**Product**
A linear traverse pick-and-place arm. It stands on an injection moulding press, reaches into the open mould from above, takes the part out and sets it down beside the press.

**Who needs it**
- Moulders with presses of 150 to 250 t, who now unload by hand.
- We build 200 a year and sell through dealers. They mount and service the arm with hand tools and want wearing parts from catalogues.

**Work**
- Payload: 5 kg with gripper, centre of mass up to 60 mm off the tool face.
- Strokes: 1,340 mm sideways, 500 mm along the press, 900 mm vertically. The tool turns 90°, from facing the mould to facing down.
- The wrist's turning axis reaches 480 mm below the platen's top, rises 300 mm above it, and reaches 770 mm in front of the mounting's middle.
- Speed: 2.5 m/s vertically, 1.3 m/s otherwise.
- Repeatability: 0.2 mm.

**Room and mass**
- At most 2,600 mm long, and 1,500 mm above the platen with the arm up.
- Drawn back, nothing more than 500 mm in front of the mounting's middle, so that a hoist can reach the mould.
- At most 260 kg.

**Interfaces**
- Platen: M16 threads on the EUROMAP 18 grid, pitches 140 and 280 mm, rows 70 mm apart.
- Tool face: ISO 9409-1-40-4-M6, with vacuum and gripper air.
- Press signals: EUROMAP 67.
- Supply: 220 V AC from a 16 A outlet; air at 6 bar.

**Safety**
- On a stop or power cut the arm must not drop, and must keep hold of its part.

**Cost**
- Works cost no more than €9,000.

# The design

**What has to move, and how fast**

Three straight axes and one quarter turn cover the work. I estimate the moving masses, still to be weighed, at 4 kg for the lowest arm section with the wrist, 7 kg for the section above it, 31 kg for the crosswise member with its drives and 11 kg for the carriage. With 5 kg of payload and some cable, the traverse moves about 62 kg and the crosswise axis about 47 kg.

**900 mm of stroke under a 1,500 mm ceiling**

A one-piece arm is simplest, but it must still fill its guide blocks when it is down. The upper block ends 773 mm above the platen, so with the arm up its top would stand at 773 + 900 = 1,673 mm. That is too high.

Two stages of 450 mm each solve this. The first runs on the head. A 15 mm toothed belt loops round it, with its rear run clamped to the head and its front run to the second stage, so the second stage moves twice as far. The highest point is then about 1,360 mm.

**Reaching forward without staying there**

A fixed cantilever with the arm running along it would always stand out by the full reach, at least 770 mm, against the 500 mm allowed. So the whole crosswise member slides over the carriage as a ram, with the arm on its nose. Drawn back, the foremost part is 416 mm in front of the mounting's middle. The price is a tail that reaches about 700 mm behind it.

The ram is an aluminium extrusion, 906 x 110 x 126 mm with 5 mm side walls. The bare profile weighs about 10 kg. The same section in steel would add 19 kg, cut the crosswise acceleration by more than a quarter and use most of the 25 kg left under the mass limit. Two size 15 rails run through four blocks, 170 mm apart along the ram. Fully out, the overhang pulls the rear pair up with about 240 N m / 0.17 m = 1.4 kN.

**A beam held at one end**

The press needs room below, so the beam stands on one pedestal and overhangs. At the end of the stroke the carriage is 1,047 mm past the top plate. The beam is a welded steel box, 152 x 120 mm, with 11 mm deck and sole and 6.35 mm sides; its second moment is 10.9 million mm⁴. It bends by 610 x 1,047³ / (3 x 210,000 x 10.9 million) = 0.10 mm. Twist under about 280 N m adds some 0.2 mm at the wrist. An aluminium beam of the same section would give three times as much.

Four plates need no casting pattern or large die, which suits 200 a year and the cost aim. After stress relief, one clamping cuts the rail seats, the rack's seat and 3.5 mm shoulders. Front rail and rack are pushed against these, and pocket walls in the carriage locate the front blocks, so the pinion's mesh needs no setting.

The pedestal is two 76 x 152 mm tubes with a web. Its six M16 bolts stand behind the web, where the arm's weight lifts the foot.

**Force at each axis**

| Axis | Motor, through 5:1 | Wheel radius | Rated / peak | Speed |
|---|---|---|---|---|
| Traverse | 400 W, 1.27 N m | 24 mm | 251 / 753 N | 1.5 m/s |
| Crosswise | 400 W, 1.27 N m | 23.9 mm | 253 / 759 N | 1.5 m/s |
| Lift | 750 W, 2.39 N m | 23.9 mm | 476 / 1,428 N | 1.5 m/s, 3 m/s at the wrist |

The traverse can accelerate at 753 / 62 = 12 m/s². It uses a rack, whose stiffness doesn't change along the stroke and which needs no retensioning. The crosswise axis uses a 25 mm belt in a channel under the ram. Both share one motor and reducer type, which saves cost and dealer stock.

The second stage counts double at the lift belt. Holding takes (7 + 2 x 9) x 9.81 = 245 N. Reaching 1.5 m/s per stage within 150 mm takes 245 + 43 x 7.5 = 568 N. The lift belt is set to 720 N. Even if one run took the whole peak, it would carry 2,148 N, just under the 2,200 N of its cords. The reducer's shaft would then see at most 2,868 N, against its 3,250 N.

**Turning the tool with air**

The tool needs only two positions. A 40 mm air cylinder with stop bolts gives them without a fourth servo drive, which serves the cost aim. It pushes a slotted yoke on a roller 22 mm from the pivot.

- Upright, the lever is 18.0 mm: 754 N x 18.0 mm = 13.6 N m. The load, 95 mm from the pivot, needs 5 x 0.095 x (9.81 + 15) = 11.8 N m when the wrist accelerates upward at 15 m/s².
- Flat, the lever is 12.6 mm and the rod takes some piston area: 8.0 N m. Full crosswise acceleration needs 5 x 0.095 x 16 = 7.6 N m.

The margin when flat is thin and is gone at 5.7 bar, so heavy tools need a gentler crosswise ramp. The pressure switch lets the arm into the mould from 5 bar, where the upright tool has only 11.3 N m, so it must be set higher.

**When a run doesn't stop**

An unbraked traverse carries 0.5 x 62 x 1.5² = 70 J. A 30 x 30 mm urethane buffer takes about that in 12 mm, at 11 kN. All three main axes use the same buffer.

The lift motor has a spring-applied brake. Vacuum and gripper valves stay on with their coils off. If the second stage's belt breaks, two catch blocks and a buffer stop its fall at the end of its travel.

**How the pieces are made**

At 200 a year, sheet parts are laser-cut and bent. Most thick plates and blocks are milled from 6061, and small round parts are turned. The ram and both stages are extrusions, with seats, shoulders and openings milled. Rails, blocks, rack, belts, reducers and motors are catalogue parts.

**Cables across three moving joints**

Servo cables run inside the beam to the first of three chains, then over the carriage into the ram's cover, where the valves sit. The third chain leads hoses to the second stage, and they run down inside its profile. The cabinet hangs on the beam's end, so the robot arrives wired.

**Building and servicing it**

Pedestal and beam are welded, machined and painted, then dowelled and bolted together. Rails, rack and cabinet follow. Ram and carriage are joined on the bench and lowered onto the traverse blocks. The arm is also built on the bench and set on two dowels at the ram's nose. Lift drive, wrist, covers and chains come last. Ports let a key reach the crosswise motor's clamp and the screws of the belt grip on the head, and the ram's cover lifts off over its cables.

**Check against the brief**

- Payload: met by force on the three main axes at the accelerations above and, at 6 bar, with the tool upright. Flat, it isn't shown: 7.6 of 8.0 N m leaves little for the cylinder's friction, so the crosswise ramp must be lowered or the cylinder enlarged. A harder emergency stop can push the tool off its stop bolt, so its ramp needs a limit too.
- Strokes: met, 1,340, 500 and 900 mm, and 90°.
- Reach: met, 545 mm below and 355 mm above the platen, 867 mm forward (480, 300 and 770 asked).
- Speed: met by motor and gearing, 3.0 and 1.5 m/s against 2.5 and 1.3; motor heating in continuous duty is to be tested.
- Repeatability: to be tested. With the arm down, the wrist hangs 724 mm below the second stage's lower block. A force of 35 N there bends the bare profile by about 1.7 mm, so it needs time to settle. How long must be worked out, and the second stage stiffened if the cycle can't spare it.
- Length and height: met, about 2,350 and 1,360 mm of the 2,600 and 1,500 allowed.
- Drawn back: met, 416 mm of 500 without a gripper. The upright tool face stands at 402 mm, so a gripper longer than 98 mm must be turned down first.
- Mass: met as drawn, 235 kg of 260; the stage brakes still to come must fit into the difference.
- Platen, tool face, press socket: met, with six M16 holes on the 140 and 280 mm pitches, four M6 on a 40 mm circle beside two air ports, and 50 poles to EUROMAP 67.
- Supply: met, 1,700 W / 220 V = 7.7 A at unity power factor, and within the outlet's 16 A down to a factor of 0.49, with air at 6 bar.
- Stop and power cut: missed. Brake and valves provide for it, still to be tested, but only while both belts are whole; a broken one lets the arm or its second stage fall.
- Hand tools and catalogue parts: met for rails, belts and drives. The bearings are catalogue parts too, but changing them takes a press. So we must also supply the belt wheels, rollers and flip housing with their bearings pressed in (the housing's two front screws go in first, as they can't pass them), for dealers to swap whole; that adds to their stock.
- Cost: not costed; parts and labour must be priced against the €9,000 before release. The air-driven wrist, the shared drive and the plate-built beam serve it.

Two weak spots stay open. The overtravel switches trip only within the last 6 to 7 mm before the buffers, so they stop jogging and homing but not a run at speed. Braking takes about 100 mm, so a speed check that far before each end must be added. Traverse and crosswise have no holding brake; the risk assessment must settle whether they need brake motors.

A third is graver. The lift's brake acts through its belt, so a broken lift belt drops the arm onto its buffer, from the top with about 110 J, which is more than the buffer is sized for. Someone reaching into the mould could be hit, also by the second stage if its own belt breaks. Before release, each stage still needs a brake that closes at every stop and holds it without its belt, and the buffers that end the fall of both stages must be sized for a belt that breaks in mid-run. Where the brakes can go is still to be worked out: the belt grip fills the 42 mm between the guide blocks on the head, and a key must pass through the 32 mm between those that guide the second stage. So is how the two buffers share the blow. If the lift belt breaks at full speed, 150 mm into the first stage's way down, the blow is 245 x 0.3 + 0.5 x 43 x 1.5² = 122 J, and a wider lift buffer has only 4 mm to the first stage. The model has neither change yet: it still has only the lift motor's brake and the buffers described above.

design.py (build123d, millimetres) builds the pieces and their assembly, and ends with product, the parts list, where each made piece names the folder of its shop programs. Its other words: bodies: what moves as one, the first standing still; joins: how the copies of a body hold; joints: a tree, each at 0 in the pose drawn; stops: copies that meet at the end of a range; loops: pins that close a linkage; couples: gears, screws, belts and cables; cables: drawn only; order: each copy with the way it comes from, and how far; show: about six seconds of the product at work; stands: false if it is held, hung or bolted down; mounted: what a wall, door or bench holds; yearly: how many are made in a year; spec: the ratings, loads, sizes and flows of such a product; drives: what moves each axis; tools: tool points with their payload. Part 1 of 5:

FILE: design.py
"""Three-axis servo take-out robot for injection presses: traverse 1340, crosswise 500, vertical 900, wrist 90 degrees, 5 kg."""

import math

from build123d import *


ORIGIN = Location()
RIGHT, LEFT, REAR, FRONT, UP, DOWN = (1, 0, 0), (-1, 0, 0), (0, 1, 0), (0, -1, 0), (0, 0, 1), (0, 0, -1)
CUT = Mode.SUBTRACT


def frame(origin, z, x=None):
    return Plane(origin, x_dir=x, z_dir=z).location


def square(a, b=None):
    """The corners of an a x b hole pattern about its middle."""
    return [(i * a / 2, j * (b or a) / 2) for i in (-1, 1) for j in (-1, 1)]


def row(count, pitch, middle=0):
    return [middle + (k - (count - 1) / 2) * pitch for k in range(count)]


# ------------------------------------------------------------------ standards and stock
PITCH = {3: 0.5, 4: 0.7, 5: 0.8, 6: 1, 8: 1.25, 10: 1.5}  # ISO metric coarse
CLEARANCE = {3: 3.4, 4: 4.5, 5: 5.5, 6: 6.6, 8: 9, 10: 11}  # ISO 273 medium
COUNTERBORE = {3: 6.5, 4: 7.8, 5: 9.5, 6: 11, 8: 14}
CAP_HEAD = {3: (5.5, 2.5), 4: (7, 3), 5: (8.5, 4), 6: (10, 5), 8: (13, 6), 10: (16, 8)}  # ISO 4762: head, key
BUTTON_KEY = {3: 2, 4: 2.5, 5: 3, 6: 4}  # ISO 7380
NYLON_NUT, WELD_NUT, EARTH_NUT, THIN_NUT = (4, 7, 3.2), (4, 9, 3.5), (5, 8, 4.7), (6, 10, 3)  # thread, across flats, height
TAG_T, TAG_L, TRIM_T, TRIM_LIP = 1, 18, 0.8, 2  # ring terminals and edge trim
LOCK_WASHER_T = 0.6
G18, G18_PITCH = 9.73, 0.907  # ISO 228 G1/8
DOWEL_D, DOWEL_L, DOWEL_PRESS, DOWEL_SLIP = 6, 16, 5.98, 6.02  # ISO 2338 m6 and its two holes
LEAD_IN = 0.5
COVER_T, BRACKET_T, PANEL_T, PLATE_T = 1.52, 1.9, 3.04, 4.76  # sheet gauges; each bends at an inside radius of its thickness
COVER_BEND, BRACKET_BEND = 2 * COVER_T, 2 * BRACKET_T  # what a square bend takes off an outside size

TRAVERSE_RANGE, CROSSWISE_RANGE = (-220, 1120), (-10, 490)
LIFT_RANGE = (-445, 5)  # each of the two stages: 900 at the wrist
FLIP_POSE, FLIP_SWING = 30, 90
OVERTRAVEL, LIFT_OVERTRAVEL = 7, 6  # from each end of a stroke, past its switch, to the buffer
BUFFER_D, BUFFER_H, BUFFER_STUD = 30, 30, 8

# ------------------------------------------------------------------ profile rails (ISO 12090)
SIZE_20 = dict(width=20, height=17.5, waist=14.6, pitch=60, screw=5, hole=6, head=9.5, sink=8.5, top=30, gap=4.6, block=(77.5, 44), steel=50.5,
    holes=(36, 32), deep=6)
SIZE_15 = dict(width=15, height=15, waist=11, pitch=60, screw=4, hole=4.5, head=7.5, sink=5.3, top=28, gap=4.3, block=(61.4, 34), steel=39.4,
    holes=(26, 26), deep=5)
MINI_15 = dict(width=15, height=10, waist=12.6, pitch=40, screw=3, hole=3.5, head=6, sink=4.5, top=16, gap=4, block=(58.8, 32), steel=43.4,
    holes=(25, 25), deep=4)
TRAVERSE_RAIL_L, CROSSWISE_RAIL_L, LIFT_RAIL_L, TELESCOPE_RAIL_L = 1680, 880, 650, 700
BEAM_SHOULDER, RAM_SHOULDER, STAGE_SHOULDER = 3.5, 3, 2  # the milled edges that rails are pushed against

# ------------------------------------------------------------------ servo drives: the reducer's output face is z = 0, its shaft points down
SERVO_400 = dict(side=60, pilot=50, holes=49.5, shaft=14, length=88, torque=1.27)  # holes: the square of a 70 bolt circle
SERVO_750 = dict(side=80, pilot=70, holes=63.6, shaft=19, length=126, torque=2.39)  # with its brake; 90 bolt circle
MOTOR_FLANGE, MOTOR_PILOT_L, MOTOR_SHAFT_L, ENCODER_L, MOTOR_PLUG = 7, 3, 30, 22, 12
MOTOR_RPM, OVERLOAD, RATIO, EFFICIENCY = 3000, 3, 5, 0.95
REDUCER_60 = dict(side=60, length=73, pilot=50, pilot_l=3, holes=49.5, screw=5, shaft=14, shoulder=-9, end=-35, key=(5, 9.3), end_screw=5,
    washer=(19, 2.5), hub=30, radial=1400)  # key: DIN 6885, its width and the keyway's reach; radial: N at mid-shaft
REDUCER_90 = dict(side=90, length=95, pilot=80, pilot_l=10, holes=70.7, screw=6, shaft=22, shoulder=-12, end=-48, key=(6, 13.8), end_screw=8,
    washer=(28, 3), hub=36, radial=3250)
INPUT_L, ADAPTER_L, CLAMP_DEPTH = 32, 13, 18  # from the motor's flange: to the gear case, through the adapter, to the clamp screw
HUB_PROUD, WASHER_PLAY = 1, 1.5  # a hub ends past its shaft, so that the washer clamps it

# ------------------------------------------------------------------ toothed belts (5 mm pitch) and their idlers
BELT_PITCH, BELT_BACK, BELT_LAND, BELT_TOOTH = 5, 1.17, 0.57, 2
BELT_W, DOUBLING_W = 25, 15
DRIVE_TEETH, DOUBLING_TEETH = 30, 28
DRIVE_R, DOUBLING_R = (n * BELT_PITCH / math.tau for n in (DRIVE_TEETH, DOUBLING_TEETH))
GROOVE_W, RIB_TOP, GROOVE_FLOOR = 3.4, -0.4, -2.7  # a clamp's grooves, from the belt's pitch line
BEARING_6901 = dict(bore=12, d=24, width=6, race=15.8, seat=23.99, land=22)  # seats M7, with retaining compound
BEARING_6001 = dict(bore=12, d=28, width=8, race=17.1, seat=27.99, land=25)
BEARING_SPAN, ROLLER_SPAN, WRIST_SPAN, BEARING_FLANGE = 20, 24, 34, (26.5, 1.5)  # over a pair; the flange of an F6901
COLLAR_FLANGE, COLLAR_SPIGOT, AXLE_BORE, FORK_PLAY = (15, 1.45), (12.01, 5.8), 8.02, 0.1
STUD_FOOT, STUD_SHOULDER = (22, 7.5), (15, 8.5)  # diameter, height
STUD_JOURNAL, STUD_BORE, STUD_SPACER_BORE, STUD_WASHER_T = BEARING_6901["bore"] - 0.02, 6.3, 12.1, 2
STUD_L = STUD_SHOULDER[1] + BEARING_SPAN + 0.1  # the screw clamps the stud, not the bearings
ROLLER_D, ROLLER_W = 50, 27
ROLLER_FOOT, ROLLER_SPIGOT, ROLLER_SEAT_D = (30, 4.5), (15.98, 13.5), 16
ROLLER_SHOULDER = STUD_SHOULDER[1] - (ROLLER_SPAN - BEARING_SPAN) / 2
ROLLER_STUD_L = ROLLER_SHOULDER + ROLLER_SPAN + 0.1

# ------------------------------------------------------------------ pedestal
FOOT_L, FOOT_W, FOOT_R, SLAB_T = 530, 240, 8, 23.5
# Six M16 into the platen on the EUROMAP 18 grid: pitches of 140 and 280, in two rows 70 apart, behind the web where the arm's weight lifts the foot
FOOT_HOLES, FOOT_HOLE_D = [(x, y) for pitch, y in ((140, 35), (140, 105), (280, 105)) for x in row(2, pitch)], 17.5
COLUMN_L, COLUMN_W, COLUMN_H, COLUMN_WALL, COLUMN_R, COLUMN_X = 76.2, 152.4, 399, 6.35, 9.5, 165
WEB_T, WEB_Y = 9.53, 8
WEB_HOLES = [(-86 + x, 42 + z) for x, z in square(56, 34)]  # for the rating plate
TOP_PLATE_L, TOP_PLATE_Z = 516, SLAB_T + COLUMN_H
TOP_PLATE_AT = Pos(0, 0, TOP_PLATE_Z)
BEAM_BOLTS = [(x, y) for x in (-240, -86, 0, 86, 240) for y in (-56, 56)]
BEAM_DOWELS, DOWEL_SLOT_L = [(-240, 0), (240, 0)], 9  # one in a round hole, one in a slot

# ------------------------------------------------------------------ traverse beam
BEAM_Z, BEAM_W, BEAM_H, BEAM_WALL, BEAM_FLANGE = TOP_PLATE_Z + SLAB_T, 152.4, 120, 6.35, 11
BEAM_INSIDE, BEAM_REVEAL = BEAM_W - 2 * BEAM_WALL, 0.5  # the sides end short of the milled faces
CABINET_X, END_PLATE_T, BEAM_END = -357, 12.7, 1588
BEAM_START = CABINET_X + END_PLATE_T
BEAM_AT = Pos(0, 0, BEAM_Z)
SEAT_Z, RAIL_Y, RAIL_X = BEAM_Z + BEAM_H, 58, 638
BEAM_PORT, BEAM_PORT_D, CABINET_PORT_D = (560, 45), 50, 64  # cable ways
CAP_X, CAP_LAP, CAP_STRAIGHT, CAP_PLAY = 1573, 15, 27, 0.4
CAP_R, CAP_W = BEAM_H / 2, BEAM_W + 2 * CAP_PLAY
CAP_AT = Pos(CAP_X + CAP_STRAIGHT, 0, BEAM_Z + CAP_R)
MODULE, PINION_TEETH, PRESSURE_ANGLE, BACKLASH, PINION_FACE = 1.5, 32, 20, 0.08, (-49, -34)
PINION_R = MODULE * PINION_TEETH / 2
RACK_SIDE, RACK_GAPS, RACK_SCREW_Y = 17, range(-63, 245), 9  # gaps counted from the one that the pinion stands in
RACK_SCREWS_X = row(12, 125, 445)
STOP_L, STOP_W, STOP_H, STOP_R, STOP_Y, CARRIAGE_GAP = 26, 46, 38, 12, -12, 19
STOP_BUFFER = frame((0, 0, CARRIAGE_GAP), LEFT)
REFERENCE_X, REFERENCE_FOOT, REFERENCE_TOOTH = 1440, (40, 14.5, 9), (14, 25)
ZONE_X, ZONE_W, ZONE_H = (620, 1160), 30, 32  # where the arm is clear of the press
ZONE_AT = Pos(0, BEAM_W / 2, SEAT_Z + 2)

# ------------------------------------------------------------------ carriage
RAM_X, CARRIAGE_Z, CARRIAGE_T = 185, SEAT_Z + CARRIAGE_GAP, 32
CARRIAGE_AT = Pos(RAM_X, 0, CARRIAGE_Z)
CARRIAGE_X, CARRIAGE_Y, CARRIAGE_NOSE = (-159, 165), (-86, 130), -120
STOPS_AT = [Pos(RAM_X + CARRIAGE_X[end] + TRAVERSE_RANGE[end], STOP_Y, SEAT_Z) * Rot(0, 0, turn) * Pos(OVERTRAVEL + BUFFER_H, 0, 0)
    for end, turn in ((1, 0), (0, 180))]
STRIKER = (28, 40, 15)  # under each end of the carriage, so that the whole buffer bears
STRIKERS_AT = [CARRIAGE_AT * Pos(x - side * STRIKER[0] / 2, STOP_Y, 0) for x, side in zip(CARRIAGE_X, (-1, 1))]
BED_W, BED_Z = 130, 15  # the sunk bed of the crosswise blocks
POCKET_DEPTH = SEAT_Z + SIZE_20["top"] - CARRIAGE_Z
TRAVERSE_BLOCKS = [(x, y) for y in (-RAIL_Y, RAIL_Y) for x in (-110, 115)]
REFERENCE_WAY = (115, 14.5, 8)  # the groove that passes over the reference dog: from x, from y, depth
CROSSWISE_RAIL_X, CROSSWISE_BLOCK_Y = 46, 85
PINION_X, PINION_Y = 100, -5
TRAVERSE_DRIVE = CARRIAGE_AT * Pos(PINION_X, PINION_Y, CARRIAGE_T) * Rot(0, 0, 90)
RACK_AT = Pos(RAM_X + PINION_X, PINION_Y + PINION_R, SEAT_Z)
RACK_BACK = RACK_AT.position.Y + RACK_SIDE - MODULE
BEAM_RIBS = [(SIZE_20["width"] / 2 - RAIL_Y, -38), (RACK_BACK, 47)]  # the front rail bears on one and the rack on the other
REFERENCE_AT, RIB_X = Pos(REFERENCE_X, RACK_BACK, SEAT_Z), (-236, REFERENCE_X + REFERENCE_FOOT[0])
POST, POST_X, POST_Y, POST_BUFFER_Z = (36, 34, 39), -83, 20, 24
POST_AT = CARRIAGE_AT * Pos(POST_X, POST_Y, CARRIAGE_T)
POST_REACH = POST[1] / 2 + BUFFER_H
PUMP_AT = CARRIAGE_AT * Pos(-138, POST_Y, CARRIAGE_T)
CARRIAGE_BOX_AT, JUNCTION_H = CARRIAGE_AT * Pos(134, 100, CARRIAGE_T), 24

# ------------------------------------------------------------------ ram: y = 0 at its nose, z = 0 at its underside
RAM_Y, RAM_Z = -748, CARRIAGE_Z + BED_Z + SIZE_15["top"]
RAM_AT = Pos(RAM_X, RAM_Y, RAM_Z)
RAM_L, RAM_W, RAM_H, RAM_WALL, RAM_DECK = 906, 110, 126, 5, 8
RAM_SIDE = RAM_W / 2
CHANNEL_W, CHANNEL_H, RAM_BOSS = 66, 23, (16, 26)  # belt channel and upper corner bosses
RAM_FLOOR = CHANNEL_H + RAM_DECK
RAM_HOLES_Y, RAM_HOLE_Z, RAM_HOLE_D = row(5, 82.5, 283), 61, 56
GAUGE_HOLE, GAUGE_HOLE_D = (211, 15), 12  # reaches the belt, to measure its tension
HOSE_PORT, HOSE_PORT_D, DECK_PORT, DECK_PORT_D = (22, 50), 28, (0, 86), 34
LIFT_CABLE_DROP, LIFT_CABLE_PORT = (-18, 547), (220, 82)  # through the deck and the far wall
CROSSWISE_RAIL_Y, CROSSWISE_SPAN = 462, 690
NOSE_NOTCH, KEY_PORT_D = (35, 20), 12  # room for the lift belt's rollers, and the key's way to the motor's clamp
CROSSWISE_DRIVE = RAM_AT * Pos(0, 158, RAM_FLOOR) * Rot(0, 0, 90)
BELT_PLANE = Pos(0, 0, -32.5)  # the middle of a drive pulley, from its reducer
TAIL_WHEEL = CROSSWISE_DRIVE * BELT_PLANE * Pos(CROSSWISE_SPAN, 0, 0)
SLIDER_W, SLIDER_Y, SLIDER_T, SLIDER_LUG, SLIDER_LUG_W = 36, (-52, 48), 6, (12, 18), 12
# A pair of screws on each side of the wheel; the pair beside the lug holds the end that the belt pulls off the ram
SLIDER_SLOTS = [(x, y) for pitch, y in ((18, -40), (22, 36)) for x in row(2, pitch)]
SLIDER_AT = Pos(RAM_X, TAIL_WHEEL.position.Y, RAM_Z + CHANNEL_H)
JACK_Z, TAIL_PLATE, TAIL_PLATE_T = 11, (100, 27), 6.35
ANCHOR_X, ANCHOR_L, ANCHOR_H, ANCHOR_HEEL, ANCHOR_SCREW_Z = 4, 58, 40, 13, 6.5
ANCHOR_AT = CARRIAGE_AT * Pos(0, -10, BED_Z)
DOG, DOG_DROP = (43, 44, 31), 2
DOGS_AT = [Pos(RAM_X - RAM_SIDE, POST_Y + side * (POST_REACH + OVERTRAVEL + DOG[1] / 2) - end, RAM_Z) for side, end in zip((1, -1), CROSSWISE_RANGE)]
COVER_Y, COVER_Z = (48, 794), 106
COVER_LINE = [(COVER_Y[0], RAM_H + 4), (COVER_Y[0], 171, 20), (250, 276, 120), (COVER_Y[1], 162, 4), (COVER_Y[1], RAM_H + 4)]  # the roof's outside
COVER_SCREWS_Y, COVER_SCREW_Z = {RIGHT: (88, 260, 435, 760), LEFT: (132, 260, 435, 760)}, 112
STAR, STAR_R, STAR_HUB_D = (187, 170), 41, 15
COVER_NOTCH, COVER_NOTCH_Z, COVER_PORT_Y = (533, 591), 193, 556  # behind the chain bracket: the cover lifts off over its cables
TAIL_CAP_LAP, TAIL_CAP_TOP, TAIL_CAP_BOTTOM, TAIL_CAP_RISE = 10, 54, 13, 2
VALVES_AT, EJECTOR_AT, RAM_BOX_AT = (RAM_AT * Pos(0, y, RAM_H) for y in (379, 270, 470))
VALVE_COILS, VALVE_PITCH = 6, 19
VALVES_L = VALVE_COILS * VALVE_PITCH + 2

# ------------------------------------------------------------------ head
HEAD_T, HEAD_Z = 15, (-68, 149)
HEAD_NOTCH_X, HEAD_NOTCH_Z = -18, (14, 130)  # room for the lift belt's rollers
HEAD_KEY_SLOT = (41, 9)
HEAD_BOLTS, HEAD_DOWELS = [(-46, 7), (46, 7), (47, 119)], [(38.5, 18), (47, 106)]  # one dowel in a round hole, one in a slot
LIFT_BLOCKS_Z = (10, 114)
LIFT_Y, LIFT_Z, MOTOR_PLATE_T, LIFT_PORT_D = 60, 72, 14, 53
LIFT_DRIVE = RAM_AT * frame((-RAM_SIDE - MOTOR_PLATE_T, LIFT_Y, LIFT_Z), LEFT, FRONT)
LIFT_STOP_SIDE, LIFT_STOP_X, LIFT_STOP_Y = 31.75, -57, -40  # the bar that carries both lift buffers, on the motor plate's front edge
MOTOR_PLATE = [(LIFT_STOP_Y, 8, 2), (-22, 2, 8), (-22, -22, 5), (0, -22, 5), (122, 14, 8), (122, 100, 8), (106, 120, 8), (0, 147, 5), (LIFT_STOP_Y, 147, 2)]
LIFT_REACH, ROLLER_PITCH = 94, 62  # from the drive pulley to the straight belt; between the rollers
ROLLER_R = ROLLER_D / 2 + BELT_BACK
ROLLERS = [LIFT_DRIVE * BELT_PLANE * Pos(LIFT_REACH - ROLLER_R, y, 0) for y in row(2, ROLLER_PITCH)]
ROLLER_SEATS = [(0, roller.position.Y - RAM_Y, roller.position.Z - RAM_Z) for roller in ROLLERS]

# ------------------------------------------------------------------ first stage
STAGE1_W, STAGE1_D, STAGE1_L, STAGE1_Z = 76, 28, 663, 594
STAGE1_Y = RAM_Y - HEAD_T - SIZE_15["top"] - STAGE1_D / 2
STAGE1_AT = Pos(RAM_X, STAGE1_Y, STAGE1_Z)
STAGE1_VOIDS = [((-7.5, 7.5), (-9, 7)), ((19, 32), (-9, 9))]
TELESCOPE_BLOCKS_Z = (30, 121)
END_X, END_D, END_L, END_SEAT, END_WINDOW_L, END_AXLE_Z, DOUBLING_X = (-72, 48), 32, 58, 35, 52, 26, 27.5
END_GAP = BEARING_SPAN + 2 * COLLAR_FLANGE[1] + FORK_PLAY
BELT_GATE, GRIP_GATE = 6, (7, 10)  # under the outer and the inner cheek
WHEEL_AXLE, TAKE_UP_SLOT, TAKE_UP_PITCH = (7.94, 42), (11.5, 8.5), 32  # bright bar; each wheel can be drawn out by 3
ENDS_AT = [STAGE1_AT * Rot(180, 0, 0), STAGE1_AT * Pos(0, 0, STAGE1_L)]
DOUBLING_SPAN = STAGE1_L + 2 * END_AXLE_Z
DOUBLING_WHEELS = [STAGE1_AT * frame((DOUBLING_X, 0, z - END_AXLE_Z), LEFT, UP) for z in (0, DOUBLING_SPAN)]
LIFT_BELT_X = (LIFT_DRIVE * BELT_PLANE).position.X - RAM_X
LIFT_BELT_Y = RAM_Y + LIFT_Y - LIFT_REACH - STAGE1_Y
TENSIONER_W, TENSIONER_START, TENSIONER_L, TENSIONER_LUG, TENSIONER_JACK_Y, BELT_TAIL = 44, 10, 55, (16, 9), 11, 41
TENSIONER_HOLES = [(x, 25 + z) for x, z in square(34, 14)]
TENSIONER_PITCH_Y = LIFT_BELT_Y - END_D / 2
TENSIONERS_AT = [STAGE1_AT * Pos(LIFT_BELT_X, END_D / 2, 0) * Rot(0, 180, 0), STAGE1_AT * Pos(LIFT_BELT_X, END_D / 2, STAGE1_L)]
LIFT_STOP_L = STAGE1_L - (LIFT_RANGE[1] - LIFT_RANGE[0]) - 2 * (LIFT_OVERTRAVEL + BUFFER_H)
LIFT_STOP_AT = Pos(RAM_X + LIFT_STOP_X, RAM_Y + LIFT_STOP_Y - LIFT_STOP_SIDE / 2, STAGE1_Z + (STAGE1_L + sum(LIFT_RANGE)) / 2)
LIFT_BUFFERS = [frame((0, 0, way[2] * LIFT_STOP_L / 2), way) for way in (DOWN, UP)]
FOOT_PLATE_T, CROWN_PLATE_T = 9.53, 12.7
FOOT_PLATE_AT, CROWN_PLATE_AT = STAGE1_AT * Pos(0, 0, -END_L - FOOT_PLATE_T), STAGE1_AT * Pos(0, 0, STAGE1_L + END_L)
GRIP_X, GRIP_HEEL_X, GRIP_L, GRIP_BACK, GRIP_HOLES = (-19, 8.5), -8.5, 37, -7.3, [(-14, -10), (-14, 10)]
GRIP_PORT, GRIP_PORT_SIZE = (-14, -10.25), (16, 8.5)  # between the two miniature blocks
HEAD_GRIP_HOLES = [(GRIP_PORT[0], z) for z in row(2, GRIP_PORT_SIZE[0] - GRIP_PORT_SIZE[1], GRIP_PORT[1])]
HEAD_GRIP_AT = STAGE1_AT * Pos(DOUBLING_X, DOUBLING_R, 24 * BELT_PITCH - END_AXLE_Z)
STAGE_GRIP_AT = STAGE1_AT * Pos(DOUBLING_X, -DOUBLING_R, 131 * BELT_PITCH - END_AXLE_Z) * Rot(180, 0, 0)
HEAD_PAD_T, STAGE_PAD_T = (STAGE1_D / 2 + guide["top"] - DOUBLING_R for guide in (SIZE_15, MINI_15))
FLAG_REACH, FLAG, LIMIT_FLAG = 22, (7, 56), (14, 24)  # to the face that a switch sees; front edge, height
FLAG_AT, LIMIT_FLAG_AT = (STAGE1_AT * Pos(STAGE1_W / 2, 5, z) for z in (72, 650))

# ------------------------------------------------------------------ second stage
STAGE2_X, STAGE2_D, STAGE2_L, STAGE2_Z = (-10, 36), 22, 818, 472
STAGE2_Y = STAGE1_Y - STAGE1_D / 2 - MINI_15["top"] - STAGE2_D / 2
STAGE2_AT = Pos(RAM_X, STAGE2_Y, STAGE2_Z)
STAGE2_W, STAGE2_MID, STAGE2_WEB_X = STAGE2_X[1] - STAGE2_X[0], sum(STAGE2_X) / 2, 13.5
STAGE2_VOIDS = [((-6, 9.5), (-6, 6)), ((17.5, 32), (-6, 6))]  # hose ways
HOSE_IN, HOSE_OUT, HOSE_IN_Z, HOSE_OUT_Z = (44, 14.2), (44, 11), 403, 34
TELESCOPE_RAIL_Z = 450
# Two like catch blocks and a buffer end the second stage's travel, and hold it if its belt should fail
CATCH_X, CATCH_D, CATCH_L, CATCH_SCREWS_Z, CATCH_SEAT, CATCH_BUFFER = (-16, 7), 30, 56, (-47, -30), 12.5, Pos(-6, -18, 0)
CATCHES_AT = [
    Pos(RAM_X - 24, STAGE1_Y - STAGE1_D / 2 - STAGE_SHOULDER, STAGE2_Z + STAGE2_L - CATCH_L + LIFT_RANGE[0] - LIFT_OVERTRAVEL - BUFFER_H),
    STAGE2_AT * Pos(STAGE2_X[0], 0, STAGE2_L) * Rot(0, 0, -90),
]
VENT_SPACER_D, VENT_STANDOFF, VENT_DEPTH = 8, 12, 30
VENT_AT = STAGE2_AT * Pos(0, -STAGE2_D / 2 - VENT_STANDOFF, 442)
VENT_OUTLINE = [(-54, 0, 2), (41, 0), (111, 78), (111, 256), (55, 256, 2), (55, 102), (18, 58), (-54, 58, 2)]
VENT_SLOTS_Z, VENT_SLOT, VENT_SLANT = row(10, 13, 182), (42, 5), 30
VENT_PASS = 14  # the slanted flange starts this far up, so that the foot plate passes it
VENT_SCREWS_XZ = [(-1, 49), (26, 49), (-1, 26)]
GAUGE_BOX_D, GAUGE_BOX_H, GAUGE_BOX_LAP, GAUGE_SIDE, GAUGE_Z = 46, 92, 16, 30, 66
GAUGE_BOX_AT = STAGE2_AT * Pos(STAGE2_MID, -STAGE2_D / 2, 528)

# ------------------------------------------------------------------ wrist: about its pivot
WRIST_DROP = 127
WRIST_AT = STAGE2_AT * Pos(STAGE2_MID, -STAGE2_D / 2, -WRIST_DROP)
FLIP_AT = WRIST_AT * Rot(FLIP_POSE, 0, 0)
WRIST_BLOCK, WRIST_PLATE_Y, WRIST_PLATE_T = (18, 54), (-18, 44), 10
TOOL_SOCKET_AT = WRIST_AT * frame((-STAGE2_W / 2, -WRIST_BLOCK[0] / 2, WRIST_DROP + 47), LEFT, UP)
CYLINDER_BORE, CYLINDER_STROKE, CYLINDER_SIDE, CYLINDER_L, CYLINDER_HOLES, CYLINDER_Y = 40, 35, 52, 74, 40, 18
CYLINDER_Z, CYLINDER_PORTS_Z, ROD_D, ROD_STUD, AIR_BAR = WRIST_DROP - WRIST_PLATE_T - CYLINDER_L, (11, 64), 16, 8, 6
CYLINDER_AT = WRIST_AT * Pos(0, CYLINDER_Y, CYLINDER_Z)
REED_SWITCHES_AT = [CYLINDER_AT * Pos(0, -CYLINDER_SIDE / 2, z) for z in row(2, 30, 41)]
PISTON_Z, PISTON_T = 54, 8  # with the rod in
ELBOW = (18, 9)  # a push-in elbow's mouth: out, up
HOUSING_FLANGE_T, HOUSING_REAR, HOUSING_W = 8, 48, WRIST_SPAN - 2 * BEARING_FLANGE[1]
CHEEK_R, CHEEK_NECK, CHEEK_GAP, CHEEK_BRIDGE, YOKE_WAY_DEPTH = 15, 5, 19, 17, 16
CRANK_R, CRANK_START, CRANK_PIN_L = 22, -35, 50
CRANK, CRANK_END = ((CRANK_R * math.cos(math.radians(a)), CRANK_R * math.sin(math.radians(a))) for a in (CRANK_START, CRANK_START + FLIP_SWING))
CRANK_AT = FLIP_AT * Pos(0, *CRANK)
# The ISO 3547 bushes are pressed into an H7 bore and sized last: a burnishing mandrel opens them to run on the m6 pin.
CRANK_ROLLER, CRANK_ROLLER_BORE, CRANK_ROLLER_EDGE, CRANK_BUSH = (12.7, 36.6), 8, 0.3, (8.03, 10)
YOKE_W, YOKE_Y, YOKE_Z, YOKE_SLOT = 18, (8, 34.5), (-13, 22), (CRANK_R + 0.2, CRANK_ROLLER[0] + 0.15)
YOKE_AT = WRIST_AT * Pos(0, 0, CRANK_AT.position.Z - WRIST_AT.position.Z)
AXLE_D, AXLE_L, AXLE_THREAD_L = 7.98, 45, 11  # ISO 7379 8 x 45, M6
FORK_GAP, FORK_W, FORK_BACK = WRIST_SPAN + 2 * COLLAR_FLANGE[1] + FORK_PLAY, 53, 9
TOOL_FACE, MOUNT_T, MOUNT_Z, MOUNT_TOE = -35, 8, (-44, 32), 19
FORK_OUTLINE = [(TOOL_FACE + MOUNT_T, -14), (2, -14, 10), (19, -23, 6), (28, -12, 6), (6, 14, 10), (TOOL_FACE + MOUNT_T, 14)]
TOOL_CIRCLE, TOOL_PILOT = 40, (25, 4)  # ISO 9409-1-40-4-M6
TOOL_PORTS = [(-10, -24), (-21, 22)]  # M5, for vacuum and gripper air
# Air presses the tool mount onto a stop bolt at each end, 2 short of the cylinder's own ends. z = 0 is a bolt's face.
STOP_BOLT_HEAD, STOP_BOLT_L, FLIP_STOP_Z, FLIP_STOP_Y = 7, 16, 25, 41.5
FLIP_STOPS = [frame((0, TOOL_FACE + MOUNT_T, FLIP_STOP_Z), FRONT, RIGHT), frame((0, FLIP_STOP_Y, MOUNT_TOE), DOWN, RIGHT)]
FLIP_STOP_SEATS = [frame((0, -CHEEK_R, FLIP_STOP_Z), FRONT, RIGHT), frame((0, FLIP_STOP_Y, CYLINDER_Z - HOUSING_FLANGE_T), DOWN, RIGHT)]

# ------------------------------------------------------------------ cable chains
LINK_P, LINK_W, LINK_H, LINK_WALL, LINK_PIN, LINK_BAR = 40, 50, 26, 3, 8, 26
LINK_FOOT, LINK_TAIL, LINK_SCREWS = 13.5, 32, (24, 16)  # an end link's seat, its length, and its screws: from the pin, apart
LINK_SWING = (-0.3, 44)  # degrees between two links
CHAIN_X = RAM_X + 84
# at: the first pin, x along the straight run, z toward the other run; end: the last pin in that frame; sag: how far the free run drops toward the bend
CHAINS = {
    "Traverse": dict(at=Pos(790, 161, 470), links=24, end=(-405, 148), sag=22, bodies=("base", "carriage"), turned=True),
    "Crosswise": dict(at=frame((CHAIN_X, 255, CARRIAGE_Z + CARRIAGE_T + BRACKET_T + LINK_FOOT), UP, REAR), links=18, end=(-350, 172), sag=24,
        bodies=("carriage", "ram"), turned=True),
    "Vertical": dict(at=frame((CHAIN_X, VENT_AT.position.Y + LINK_FOOT, 1042), REAR, UP), links=23, end=(-274, 133), sag=21,
        bodies=("second stage", "ram"), turned=False),
}
for _chain in CHAINS.values():
    _chain["first"] = _chain["at"] * Rot(0, 0, 180)
    _chain["last"] = _chain["at"] * Pos(_chain["end"][0], 0, _chain["end"][1]) * Rot(0, 180, 0) * Rot(180 * _chain["turned"], 0, 0)
TROUGH_W, TROUGH_H = 58, 28  # outside, round a chain
TRAY_X, TRAY_BACK, TRAY_SCREWS_X = (730, 1560), 46, row(5, 190, 1145)
TRAY_AT = Pos(0, CHAINS["Traverse"]["at"].position.Y, CHAINS["Traverse"]["at"].position.Z - LINK_FOOT)
SHELF_X, SHELF_Y = (60, 198), (84, 240)
SHOE_AT = CHAINS["Traverse"]["last"] * Pos(0, 0, -LINK_FOOT)
SHOE_X, SHOE_HOLES_X, SHOE_SCREWS_X = (0, 82), row(3, 25, 41), (42, 72)
SHOE_SPACER_D, SHOE_SPACER_L = 12, SHOE_AT.position.Z - BRACKET_T - CARRIAGE_Z
CROSS_TRAY_AT = Pos(CHAIN_X, 0, CARRIAGE_Z + CARRIAGE_T)
CROSS_TRAY_Y, CROSS_TONGUE, CROSS_SLOTS_Y = (205, 395), (34, 88), row(6, 29, 305)
TRAY_RIB, TRAY_RIB_AT = (16, 84), Pos(CHAIN_X, 174, CARRIAGE_Z)
CROSS_BRACKET_Y, CROSS_BRACKET_END, CROSS_BRACKET_Z, CROSS_BRACKET_W = (528, 596), 686, 72, 61
CROSS_SHELF_Z = CHAINS["Crosswise"]["last"].position.Z - LINK_FOOT - RAM_Z
RISER_Y, RISER_Z = (5, CHAINS["Vertical"]["last"].position.Y + LINK_FOOT - RAM_Y), (-4, 202)

# ------------------------------------------------------------------ cabinet: about the lower front corner of the wall on the beam
CABINET_AT = Pos(CABINET_X, -170, 284)
CABINET_W = 330
CABINET_D, CABINET_H = 400, 456
DOOR_D, DOOR_GAP, DOOR_SWING, LIP_W = 20, 2, 166, 18
CABINET_PORT = (-CABINET_AT.position.Y, BEAM_Z + BEAM_H / 2 - CABINET_AT.position.Z)
HINGE_PIN, HINGE_LEAF, HINGE_SCREWS = (5, -1), (4, 19, 42), (12.5, 26)
HINGES_AT = [CABINET_AT * Pos(*HINGE_PIN, z) for z in (82, CABINET_H - 82)]
DOOR_FACE = -DOOR_GAP - DOOR_D
LOCK_AT, ISOLATOR_AT, STOP_BUTTON_AT = (CABINET_AT * frame((x, DOOR_FACE, z), FRONT, RIGHT) for x, z in ((-290, 186), (-160, 198), (-160, 380)))
LOCK_D, LOCK_GRIP, CAM_T, CAM_SQUARE, PANEL_HOLE_D, GLAND_D = 19, BRACKET_T - DOOR_FACE, 2.5, 7, 22, 16
LOCK_FLATS, PANEL_KEY = 16, (3.2, 13)  # against turning in the door
STEM_L, ISOLATOR_BLOCK, CONTACT_BLOCK, MAINS_D = 20, (45, 45, 52), (30, 40, 45), 8  # behind the door
GLANDS_AT = [CABINET_AT * frame((0, y, z), RIGHT, UP) for y, z in ((32, 57), (50, 40), (74, 22), (33, 17))]
SOCKETS_AT = [CABINET_AT * frame((0, y, z), RIGHT, REAR) for y, z in ((42, 121), (42, 84), (78, 121))]
PRESS_SOCKET, PENDANT_SOCKET = (118, 44), (46, 30)
PRESS_SOCKET_AT, PENDANT_SOCKET_AT = (CABINET_AT * frame((0, y, z), RIGHT, REAR) for y, z in ((168, 95), (130, 138)))
BACKPLATE, BACKPLATE_STANDOFF = (280, 420), 15
BACKPLATE_AT = CABINET_AT * frame((-CABINET_W / 2, CABINET_D - BRACKET_T - BACKPLATE_STANDOFF - PLATE_T, CABINET_H / 2), FRONT, RIGHT)
BACKPLATE_HOLES = square(BACKPLATE[0] - 20, BACKPLATE[1] - 20)
AMPLIFIER, CONTROLLER, SUPPLY, FILTER, MODULE_EAR = (44, 150, 140), (44, 150, 110), (40, 125, 110), (50, 60, 36), 10
AMPLIFIERS_AT = [BACKPLATE_AT * Pos(x, 105, 0) for x in row(3, 52, -54)]
CONTROLLER_AT, SUPPLY_AT, FILTER_AT = (BACKPLATE_AT * Pos(x, y, 0) for x, y in ((106, 105), (52, 105), (-95, -145)))
DIN_RAIL_L, DIN_AT = 274, BACKPLATE_AT * Pos(0, -45, 0)
DIN_DEVICES = {"Mains terminal": (20, 56, 50), "Breaker": (36, 82, 74), "Contactor": (45, 76, 86), "Safety relay": (22.5, 98, 112),
    "Interlock relay": (18, 90, 72), "Terminal strip": (80, 68, 48)}
DEVICES_AT = {name: DIN_AT * Pos(x, 0, 0) for name, x in zip(DIN_DEVICES, (-109, -79, -36, 0, 22, 76))}
EARTH_BAR, EARTH_BAR_AT, EARTH_WAYS = (120, 9, 9), BACKPLATE_AT * Pos(-74, 8, 0), row(12, 8)
BOARD, BOARD_T, BOARD_STANDOFF, BOARD_PLUG_H = (180, 104), 1.6, 8, 9
BOARD_HOLES = [(x, y) for x in row(3, 85) for y in row(2, 94)]
BOARD_PLUGS = dict(trunk=(-48, 44), supply=(13, 44), controller=(48, 44), valves=(-63, -44), brake=(-41, -44), safety=(-20, -44), press=(42, -44))
BOARD_AT = BACKPLATE_AT * Pos(30, -151, BOARD_STANDOFF)
FAN, FAN_HOLES, GRILLE_SLOTS = (120, 25), square(105), list(zip(row(9, 12), (50, 80, 96, 104, 108, 104, 96, 80, 50)))
FAN_AT, AIR_FILTER_AT = (CABINET_AT * frame((BRACKET_T - CABINET_W, 120, z), RIGHT, REAR) for z in (360, 100))
# earth points, all on masked metal: a stud each in cabinet and door; a screw each for beam, carriage and ram
WALL_EARTH, DOOR_EARTH = CABINET_AT * frame((-PANEL_T, 42, 157), LEFT, REAR), CABINET_AT * frame((-40, -12.5, BRACKET_T), UP, LEFT)
BEAM_EARTH = CABINET_AT * frame((-PANEL_T, CABINET_PORT[0], CABINET_PORT[1] + 47), LEFT, UP)
CARRIAGE_EARTH, RAM_EARTH = CARRIAGE_AT * frame((156, 122, CARRIAGE_T), UP, LEFT), RAM_AT * frame((24, 600, RAM_H), UP, FRONT)
EARTH_GRIP = TAG_T + LOCK_WASHER_T
REGULATOR_AT = BEAM_AT * frame((-280, BEAM_W / 2, 70), REAR, LEFT)

# ------------------------------------------------------------------ switches: on z = 0, sensing toward -x
SWITCH_X, SWITCH_SIDE, SWITCH_HOLES = (-20, 8), 17, 10.5
CARRIAGE_SWITCHES = [
    CARRIAGE_AT * frame((CARRIAGE_X[1], -RAIL_Y, 20), RIGHT, UP),  # overtravel: rides 1.5 over the rail and loses it past the stroke
    CARRIAGE_AT * frame((CARRIAGE_X[1], 27, 28), RIGHT, UP),  # reference: 10 over the rack, out of its range, and 2 over the dog
    CARRIAGE_AT * frame((CARRIAGE_X[0], RAIL_Y, 20), LEFT, UP),  # overtravel at the cabinet end
    *[POST_AT * frame((-37, y, 0), UP, LEFT) for y in row(2, 2 * POST_REACH + OVERTRAVEL)],  # overtravel: 2 from the ram's steel dogs
    CARRIAGE_AT * frame((CARRIAGE_X[0], 96, 5), LEFT, UP),  # clear of the press: 2 over the zone cam
]
LIMIT_SWITCH = RAM_AT * frame((35, -HEAD_T / 2, HEAD_Z[1]), UP, REAR)  # overtravel downward: 2.5 from the limit flag
# arm up, and overtravel upward: both 1.5 from the home flag, whose edge reaches the upper one's axis at the buffer
HOME_SWITCHES_Z = (38, 77)
HOME_SWITCHES = [RAM_AT * frame((RAM_SIDE - SWITCH_SIDE, -SWITCH_SIDE / 2, z), RIGHT, REAR) for z in HOME_SWITCHES_Z]


# ------------------------------------------------------------------ screws
class Screws:
    """A set of like screws. Each head bears at one of the seats, given in each of the frames; grip is what lies between head and thread.
    Screws that go into metal get medium threadlocker, but for those in nylon-insert nuts and at earth points, which have lock washers."""

    sets = []

    def __init__(self, head, d, length, body, frames, seats, out, grip, sink=0):
        self.head, self.d, self.length, self.body, self.grip, self.sink = head, d, length, body, grip, sink
        self.frames = frames if isinstance(frames, list) else [frames]
        self.seats = [frame(seat, out) for seat in seats]
        self.places = [at * seat for at in self.frames for seat in self.seats]
        self.piece = f"{head} screw M{d}x{length}"
        before = sum(len(s.places) for s in Screws.sets if s.piece == self.piece)
        self.names = [f"{self.piece}-{before + k + 1}" for k in range(len(self.places))]
        Screws.sets.append(self)


def rail_holes(guide, length):
    return row(int((length - 14) // guide["pitch"]) + 1, guide["pitch"])


def rail_screws(guide, rail_l, length, body, rails):
    grip = guide["height"] - guide["sink"]
    return Screws("Cap", guide["screw"], length, body, rails, [(x, 0, grip) for x in rail_holes(guide, rail_l)], UP, grip)


def block_screws(guide, length, body, blocks, grip, sink):
    return Screws("Cap", guide["screw"], length, body, blocks, [(x, y, guide["top"] + grip) for x, y in square(*guide["holes"])], UP, grip, sink)


def reducer_screws(gear, length, body, drive, grip, sink):
    return Screws("Cap", gear["screw"], length, body, drive, [(x, y, -grip) for x, y in square(gear["holes"])], DOWN, grip, sink)


def motor_screws(servo, gear, body, drive):
    return Screws("Cap", 5, 16, body, drive, [(x, y, gear["length"] + MOTOR_FLANGE) for x, y in square(servo["holes"])], UP, MOTOR_FLANGE)


def shaft_screw(gear, body, drive):
    grip = HUB_PROUD + gear["washer"][1]
    return Screws("Cap", gear["end_screw"], 16, body, drive, [(0, 0, gear["end"] - grip)], DOWN, grip)


def switch_screws(body, switch):
    return Screws("Cap", 3, 25, body, switch, [(0, y, SWITCH_SIDE) for y in row(2, SWITCH_HOLES)], UP, SWITCH_SIDE)


def module_screws(size, places):
    return Screws("Cap", 4, 8, "base", places, [(0, y, 3) for y in row(2, size[1] + MODULE_EAR)], UP, 3)


TRAVERSE_RAILS = [Pos(RAIL_X, y, SEAT_Z) for y in (-RAIL_Y, RAIL_Y)]
TRAVERSE_BLOCKS_AT = [Pos(RAM_X + x, y, SEAT_Z) for x, y in TRAVERSE_BLOCKS]
CROSSWISE_RAILS = [RAM_AT * frame((x, CROSSWISE_RAIL_Y, 0), DOWN, REAR) for x in (-CROSSWISE_RAIL_X, CROSSWISE_RAIL_X)]
CROSSWISE_BLOCKS_AT = [frame((RAM_X + x, y, RAM_Z), DOWN, REAR) for x, y in square(2 * CROSSWISE_RAIL_X, 2 * CROSSWISE_BLOCK_Y)]
LIFT_RAIL = STAGE1_AT * frame((0, STAGE1_D / 2, LIFT_RAIL_L / 2), REAR, UP)
LIFT_BLOCKS_AT = [frame((RAM_X, STAGE1_Y + STAGE1_D / 2, RAM_Z + z), REAR, UP) for z in LIFT_BLOCKS_Z]
TELESCOPE_RAIL = STAGE2_AT * frame((0, STAGE2_D / 2, TELESCOPE_RAIL_Z), REAR, UP)
TELESCOPE_BLOCKS_AT = [frame((RAM_X, STAGE2_Y + STAGE2_D / 2, STAGE1_Z + z), REAR, UP) for z in TELESCOPE_BLOCKS_Z]

BEAM_SCREWS = Screws("Cap", 10, 35, "base", TOP_PLATE_AT, [(x, y, 0) for x, y in BEAM_BOLTS], DOWN, SLAB_T)
TRAVERSE_RAIL_SCREWS = rail_screws(SIZE_20, TRAVERSE_RAIL_L, 16, "base", TRAVERSE_RAILS)
RACK_SCREWS = Screws("Cap", 5, 16, "base", RACK_AT, [(x, RACK_SCREW_Y, 9) for x in RACK_SCREWS_X], UP, 9, RACK_SIDE - 9)
STOP_SCREWS = Screws("Cap", 8, 35, "base", STOPS_AT, [(9.5, y, 24) for y in row(2, 27)], UP, 24, STOP_H - 24)
REFERENCE_SCREWS = Screws("Cap", 5, 16, "base", REFERENCE_AT, [(x, -REFERENCE_FOOT[1] / 2, REFERENCE_FOOT[2]) for x in (21, 33)], UP, REFERENCE_FOOT[2])
ZONE_SCREWS = Screws("Button", 5, 10, "base", ZONE_AT, [(x, BRACKET_T, 10 - ZONE_H) for x in row(3, 240, sum(ZONE_X) / 2)], REAR, BRACKET_T)
CAP_SCREWS = [Screws("Button", 4, 8, "base", CAP_AT, [(CAP_LAP / 2 - CAP_STRAIGHT, y, way[2] * (CAP_R + COVER_T)) for y in row(3, 46)], way, COVER_T)
    for way in (UP, DOWN)]
TRAY_SCREWS = Screws("Button", 5, 10, "base", TRAY_AT, [(x, BEAM_W / 2 + BRACKET_T - TRAY_AT.position.Y, TRAY_BACK - 10) for x in TRAY_SCREWS_X],
    REAR, BRACKET_T)
REGULATOR_SCREWS = Screws("Button", 5, 10, "base", REGULATOR_AT, [(x, 22, 2) for x in row(2, 70)], UP, 2)

TRAVERSE_BLOCK_SCREWS = block_screws(SIZE_20, 16, "carriage", TRAVERSE_BLOCKS_AT, 11, CARRIAGE_T - POCKET_DEPTH - 11)
CROSSWISE_BLOCK_SCREWS = block_screws(SIZE_15, 12, "carriage", CROSSWISE_BLOCKS_AT, 8, BED_Z - 8)
TRAVERSE_REDUCER_SCREWS = reducer_screws(REDUCER_60, 25, "carriage", TRAVERSE_DRIVE, 17, CARRIAGE_T - 17)
TRAVERSE_MOTOR_SCREWS = motor_screws(SERVO_400, REDUCER_60, "carriage", TRAVERSE_DRIVE)
PINION_SCREW = shaft_screw(REDUCER_60, "traverse pinion", TRAVERSE_DRIVE)
STRIKER_SCREWS = Screws("Cap", 8, 20, "carriage", STRIKERS_AT, [(0, y, -6.5) for y in row(2, 19)], DOWN, 6.5, STRIKER[2] - 6.5)
POST_SCREWS = Screws("Cap", 8, 55, "carriage", POST_AT, [(x, 0, POST[2]) for x in row(2, 21)], UP, POST[2])
ANCHOR_SCREWS = Screws("Cap", 5, 16, "carriage", ANCHOR_AT, [(ANCHOR_X + 7, y, -7) for y in row(2, 20)], DOWN, 7, BED_Z - 7)
# an angled key reaches these through the gap beside the ram
ANCHOR_KEEPER_SCREWS = Screws("Cap", 5, 12, "carriage", ANCHOR_AT, [(DRIVE_R + BELT_BACK + PLATE_T, y, ANCHOR_SCREW_Z) for y in row(3, 20)], RIGHT, PLATE_T)
SHELF_SCREWS = Screws("Button", 5, 10, "carriage", CARRIAGE_AT, [(125 + x, 107 + y, -PANEL_T) for x, y in square(40, 30)], DOWN, PANEL_T)
SHOE_SCREWS = Screws("Button", 4, 30, "carriage", SHOE_AT, [(x, 0, 0) for x in SHOE_SCREWS_X], UP, BRACKET_T + SHOE_SPACER_L + PANEL_T)
CROSS_TRAY_SCREWS = Screws("Button", 5, 10, "carriage", CROSS_TRAY_AT, [(0, y, BRACKET_T) for y in (97, 121)], UP, BRACKET_T)
TRAY_RIB_FOOT_SCREWS, TRAY_RIB_TOP_SCREWS = (Screws("Button", 5, 10, "carriage", TRAY_RIB_AT, [(0, y, z) for y in row(2, TRAY_RIB[1] - 20)], way,
    grip) for z, way, grip in ((-PANEL_T, DOWN, PANEL_T), (CARRIAGE_T + BRACKET_T, UP, BRACKET_T)))
PUMP_SCREWS = Screws("Cap", 4, 12, "carriage", PUMP_AT, [(0, y, 4) for y in row(2, 54)], UP, 4)
CARRIAGE_BOX_SCREWS, RAM_BOX_SCREWS = (Screws("Cap", 4, 12, body, at, [(x, 0, 5) for x in row(2, 46)], UP, 5)
    for body, at in (("carriage", CARRIAGE_BOX_AT), ("ram", RAM_BOX_AT)))
CARRIAGE_SWITCH_SCREWS = [switch_screws("carriage", at) for at in CARRIAGE_SWITCHES]

CROSSWISE_RAIL_SCREWS = rail_screws(SIZE_15, CROSSWISE_RAIL_L, 16, "ram", CROSSWISE_RAILS)
CROSSWISE_REDUCER_SCREWS = reducer_screws(REDUCER_60, 16, "ram", CROSSWISE_DRIVE, RAM_DECK, 0)
CROSSWISE_MOTOR_SCREWS = motor_screws(SERVO_400, REDUCER_60, "ram", CROSSWISE_DRIVE)
CROSSWISE_PULLEY_SCREW = shaft_screw(REDUCER_60, "crosswise pulley", CROSSWISE_DRIVE)
SLIDER_SCREWS = Screws("Cap", 5, 16, "ram", SLIDER_AT, [(x, y, -SLIDER_T) for x, y in SLIDER_SLOTS], DOWN, SLIDER_T)
TAIL_PLATE_SCREWS = Screws("Button", 5, 16, "ram", RAM_AT, [(x, RAM_L + TAIL_PLATE_T, 21) for x in row(2, 84)], REAR, TAIL_PLATE_T)
TAIL_JACK_SCREW = Screws("Cap", 5, 25, "ram", RAM_AT, [(0, RAM_L + TAIL_PLATE_T, JACK_Z)], REAR,
    RAM_Y + RAM_L + TAIL_PLATE_T - SLIDER_AT.position.Y - SLIDER_Y[1])
STUDS_AT = [at * frame((0, 0, BEARING_SPAN / 2 + STUD_SHOULDER[1]), DOWN) for at in (TAIL_WHEEL, *ROLLERS)]
TAIL_STUD_SCREW = Screws("Button", 6, 40, "ram", STUDS_AT[0], [(0, 0, STUD_L + STUD_WASHER_T)], UP, STUD_L + STUD_WASHER_T)

ROLLER_SCREWS = Screws("Button", 6, 12, "ram", STUDS_AT[1:], [(0, 0, ROLLER_STUD_L + STUD_WASHER_T)], UP, STUD_WASHER_T)
LIFT_WASHER_T = REDUCER_90["washer"][1]
ROLLER_STUD_SCREWS = Screws("Cap", 8, 16, "ram", STUDS_AT[1:], [(0, 0, -MOTOR_PLATE_T - LIFT_WASHER_T)], DOWN,
    MOTOR_PLATE_T + LIFT_WASHER_T - ROLLER_SPIGOT[1])
DOG_SCREWS = Screws("Cap", 8, 45, "ram", DOGS_AT, [(-27, y, 16) for y in row(2, 20)], LEFT, 27, DOG[0] - 27)
COVER_SCREWS = [Screws("Button", 4, 8, "ram", RAM_AT, [(way[0] * RAM_SIDE, y, COVER_SCREW_Z) for y in spots], way, COVER_T)
    for way, spots in COVER_SCREWS_Y.items()]
TAIL_CAP_SCREWS = Screws("Button", 4, 8, "ram", RAM_AT, [(x, RAM_L - TAIL_CAP_LAP / 2, RAM_H + COVER_T) for x in row(3, 30)], UP, COVER_T)
CROSS_BRACKET_SCREWS = [Screws("Cap", 5, 10, "ram", RAM_AT, [(RAM_SIDE + PANEL_T, y, z) for y in row(2, 42, sum(CROSS_BRACKET_Y) / 2)], RIGHT,
    PANEL_T) for z in (80, COVER_SCREW_Z)]
RISER_SCREWS = [Screws("Cap", 4, 8, "ram", RAM_AT, [(RAM_SIDE + BRACKET_T, y, z) for y in (14, 30)], RIGHT, BRACKET_T) for z in (14, 74)]
VALVE_SCREWS = Screws("Cap", 4, 12, "ram", VALVES_AT, [(x, y, 5) for x, y in square(50, VALVES_L + 12)], UP, 5)
EJECTOR_SCREWS = Screws("Cap", 4, 12, "ram", EJECTOR_AT, [(x, 0, 5) for x in row(2, 62)], UP, 5)

HEAD_SCREWS = Screws("Cap", 6, 20, "ram", RAM_AT, [(x, -8.5, z) for x, z in HEAD_BOLTS], FRONT, 8.5, HEAD_T - 8.5)
LIFT_BLOCK_SCREWS = block_screws(SIZE_15, 12, "ram", LIFT_BLOCKS_AT, 8, HEAD_T - 8)
MOTOR_PLATE_SCREWS, MOTOR_PLATE_EDGE_SCREWS = (Screws("Cap", 5, 16, "ram", RAM_AT, [(-RAM_SIDE - 8, y, z) for y, z in spots], LEFT, 8,
    MOTOR_PLATE_T - 8) for spots in ([(30, 19), (54, 19), (78, 19), (113, 50), (113, 90)], [(-HEAD_T / 2, -13), (-HEAD_T / 2, 139)]))
LIFT_REDUCER_SCREWS = reducer_screws(REDUCER_90, 16, "ram", LIFT_DRIVE, 7, MOTOR_PLATE_T - 7)
LIFT_MOTOR_SCREWS = motor_screws(SERVO_750, REDUCER_90, "ram", LIFT_DRIVE)
LIFT_PULLEY_SCREW = shaft_screw(REDUCER_90, "lift pulley", LIFT_DRIVE)
LIFT_STOP_SCREWS = Screws("Cap", 6, 40, "ram", LIFT_STOP_AT,
    [(-RAM_SIDE - MOTOR_PLATE_T / 2 - LIFT_STOP_X, LIFT_STOP_SIDE / 2 - 25, z) for z in row(4, 26)], FRONT, 25, LIFT_STOP_SIDE - 25)
LIMIT_SWITCH_SCREWS, HOME_SWITCH_SCREWS = switch_screws("ram", LIMIT_SWITCH), switch_screws("ram", HOME_SWITCHES)
GRIP_SEAT, HEAD_GRIP_SEAT = STAGE_PAD_T + STAGE2_D, -3.2
HEAD_GRIP_SCREWS = Screws("Cap", 4, 35, "ram", HEAD_GRIP_AT, [(x, HEAD_GRIP_SEAT, z) for x, z in HEAD_GRIP_HOLES], FRONT,
    HEAD_PAD_T - HEAD_GRIP_SEAT)
STAGE_GRIP_SCREWS = Screws("Cap", 4, 35, "second stage", STAGE_GRIP_AT, [(x, GRIP_SEAT, z) for x, z in GRIP_HOLES], REAR, GRIP_SEAT - RIB_TOP)

LIFT_RAIL_SCREWS = rail_screws(SIZE_15, LIFT_RAIL_L, 16, "first stage", LIFT_RAIL)
TELESCOPE_BLOCK_SCREWS = block_screws(MINI_15, 25, "first stage", TELESCOPE_BLOCKS_AT, 21.5, STAGE1_D + STAGE_SHOULDER - 21.5)
END_PLATES = [(FOOT_PLATE_T, 16), (CROWN_PLATE_T, 20)]  # thickness, screws
END_SCREWS = [Screws("Cap", 5, 45, "first stage", at, [(-12.5, y, END_SEAT) for y in row(2, 17)], UP, END_SEAT, END_L - END_SEAT) for at in ENDS_AT]
END_BOLTS = [Screws("Cap", 8, 55, "first stage", at, [(-29, 0, END_SEAT)], UP, END_SEAT, END_L - END_SEAT) for at in ENDS_AT]  # take the buffers' blow
# Two screws draw each doubling wheel outward, until its belt has 360 N a run.
TAKE_UP_SCREWS = [Screws("Cap", 4, length, "first stage", at, [(x, 0, top) for x in row(2, TAKE_UP_PITCH, DOUBLING_X)], UP, top - END_AXLE_Z)
    for at, top, length in zip(ENDS_AT, (END_L + FOOT_PLATE_T, END_L), (45, 35))]
CATCH_SCREWS = [Screws("Cap", 6, length, body, at, [(0, -CATCH_SEAT, z) for z in CATCH_SCREWS_Z], FRONT, CATCH_SEAT + through, CATCH_D - CATCH_SEAT)
    for at, body, length, through in zip(CATCHES_AT, ("first stage", "second stage"), (25, 40), (0, STAGE2_VOIDS[0][0][1] - STAGE2_X[0]))]
END_PLATE_SCREWS = [Screws("Button", 5, length, "first stage", at, [(x, 0, END_L + t) for x in (-58, -43)], UP, t)
    for at, (t, length) in zip(ENDS_AT, END_PLATES)]
KEEPER_Y = TENSIONER_PITCH_Y + BELT_BACK
TENSIONER_SCREWS = Screws("Cap", 4, 20, "first stage", TENSIONERS_AT, [(x, KEEPER_Y + PANEL_T, z) for x, z in TENSIONER_HOLES], REAR, KEEPER_Y + PANEL_T)
LIFT_JACK_SCREWS = [Screws("Button", 5, 25, "first stage", at, [(0, TENSIONER_JACK_Y, END_L + t)], UP, END_L + t - TENSIONER_L)
    for at, (t, _) in zip(TENSIONERS_AT, END_PLATES)]
FLAG_SCREWS = Screws("Cap", 4, 8, "first stage", FLAG_AT, [(BRACKET_T, 0, z) for z in row(3, 19)], RIGHT, BRACKET_T)
LIMIT_FLAG_SLOTS = [(y, 0) for y in row(2, 9, -5)]
LIMIT_FLAG_SCREWS = Screws("Button", 3, 6, "first stage", LIMIT_FLAG_AT, [(BRACKET_T, y, z) for y, z in LIMIT_FLAG_SLOTS], RIGHT, BRACKET_T)

TELESCOPE_RAIL_SCREWS = rail_screws(MINI_15, TELESCOPE_RAIL_L, 10, "second stage", TELESCOPE_RAIL)
VENT_SCREWS = Screws("Button", 4, 20, "second stage", VENT_AT, [(x, -BRACKET_T, z) for x, z in VENT_SCREWS_XZ], FRONT, BRACKET_T + VENT_STANDOFF)
GAUGE_BOX_SCREWS = Screws("Button", 3, 6, "second stage", GAUGE_BOX_AT,
    [(-STAGE2_W / 2 - COVER_T, STAGE2_D / 2, z) for z in row(3, 32, GAUGE_BOX_H / 2)], LEFT, COVER_T)
WRIST_BLOCK_SCREWS = Screws("Cap", 4, 25, "second stage", WRIST_AT, [(STAGE2_WEB_X - STAGE2_MID, -13.5, WRIST_DROP + z) for z in (18, 32, 46)], FRONT,
    13.5, WRIST_BLOCK[0] - 13.5)
WRIST_PLATE_SCREWS = Screws("Cap", 5, 16, "second stage", WRIST_AT, [(x, -WRIST_BLOCK[0] / 2, WRIST_DROP - 4.5) for x in row(2, 20)], DOWN, 4.5,
    WRIST_PLATE_T - 4.5)
WRIST_END_SCREW = Screws("Cap", 4, 12, "second stage", WRIST_AT, [(STAGE2_WEB_X - STAGE2_MID, STAGE2_D / 2, WRIST_DROP - 4.5)], DOWN, 4.5,
    WRIST_PLATE_T - 4.5)
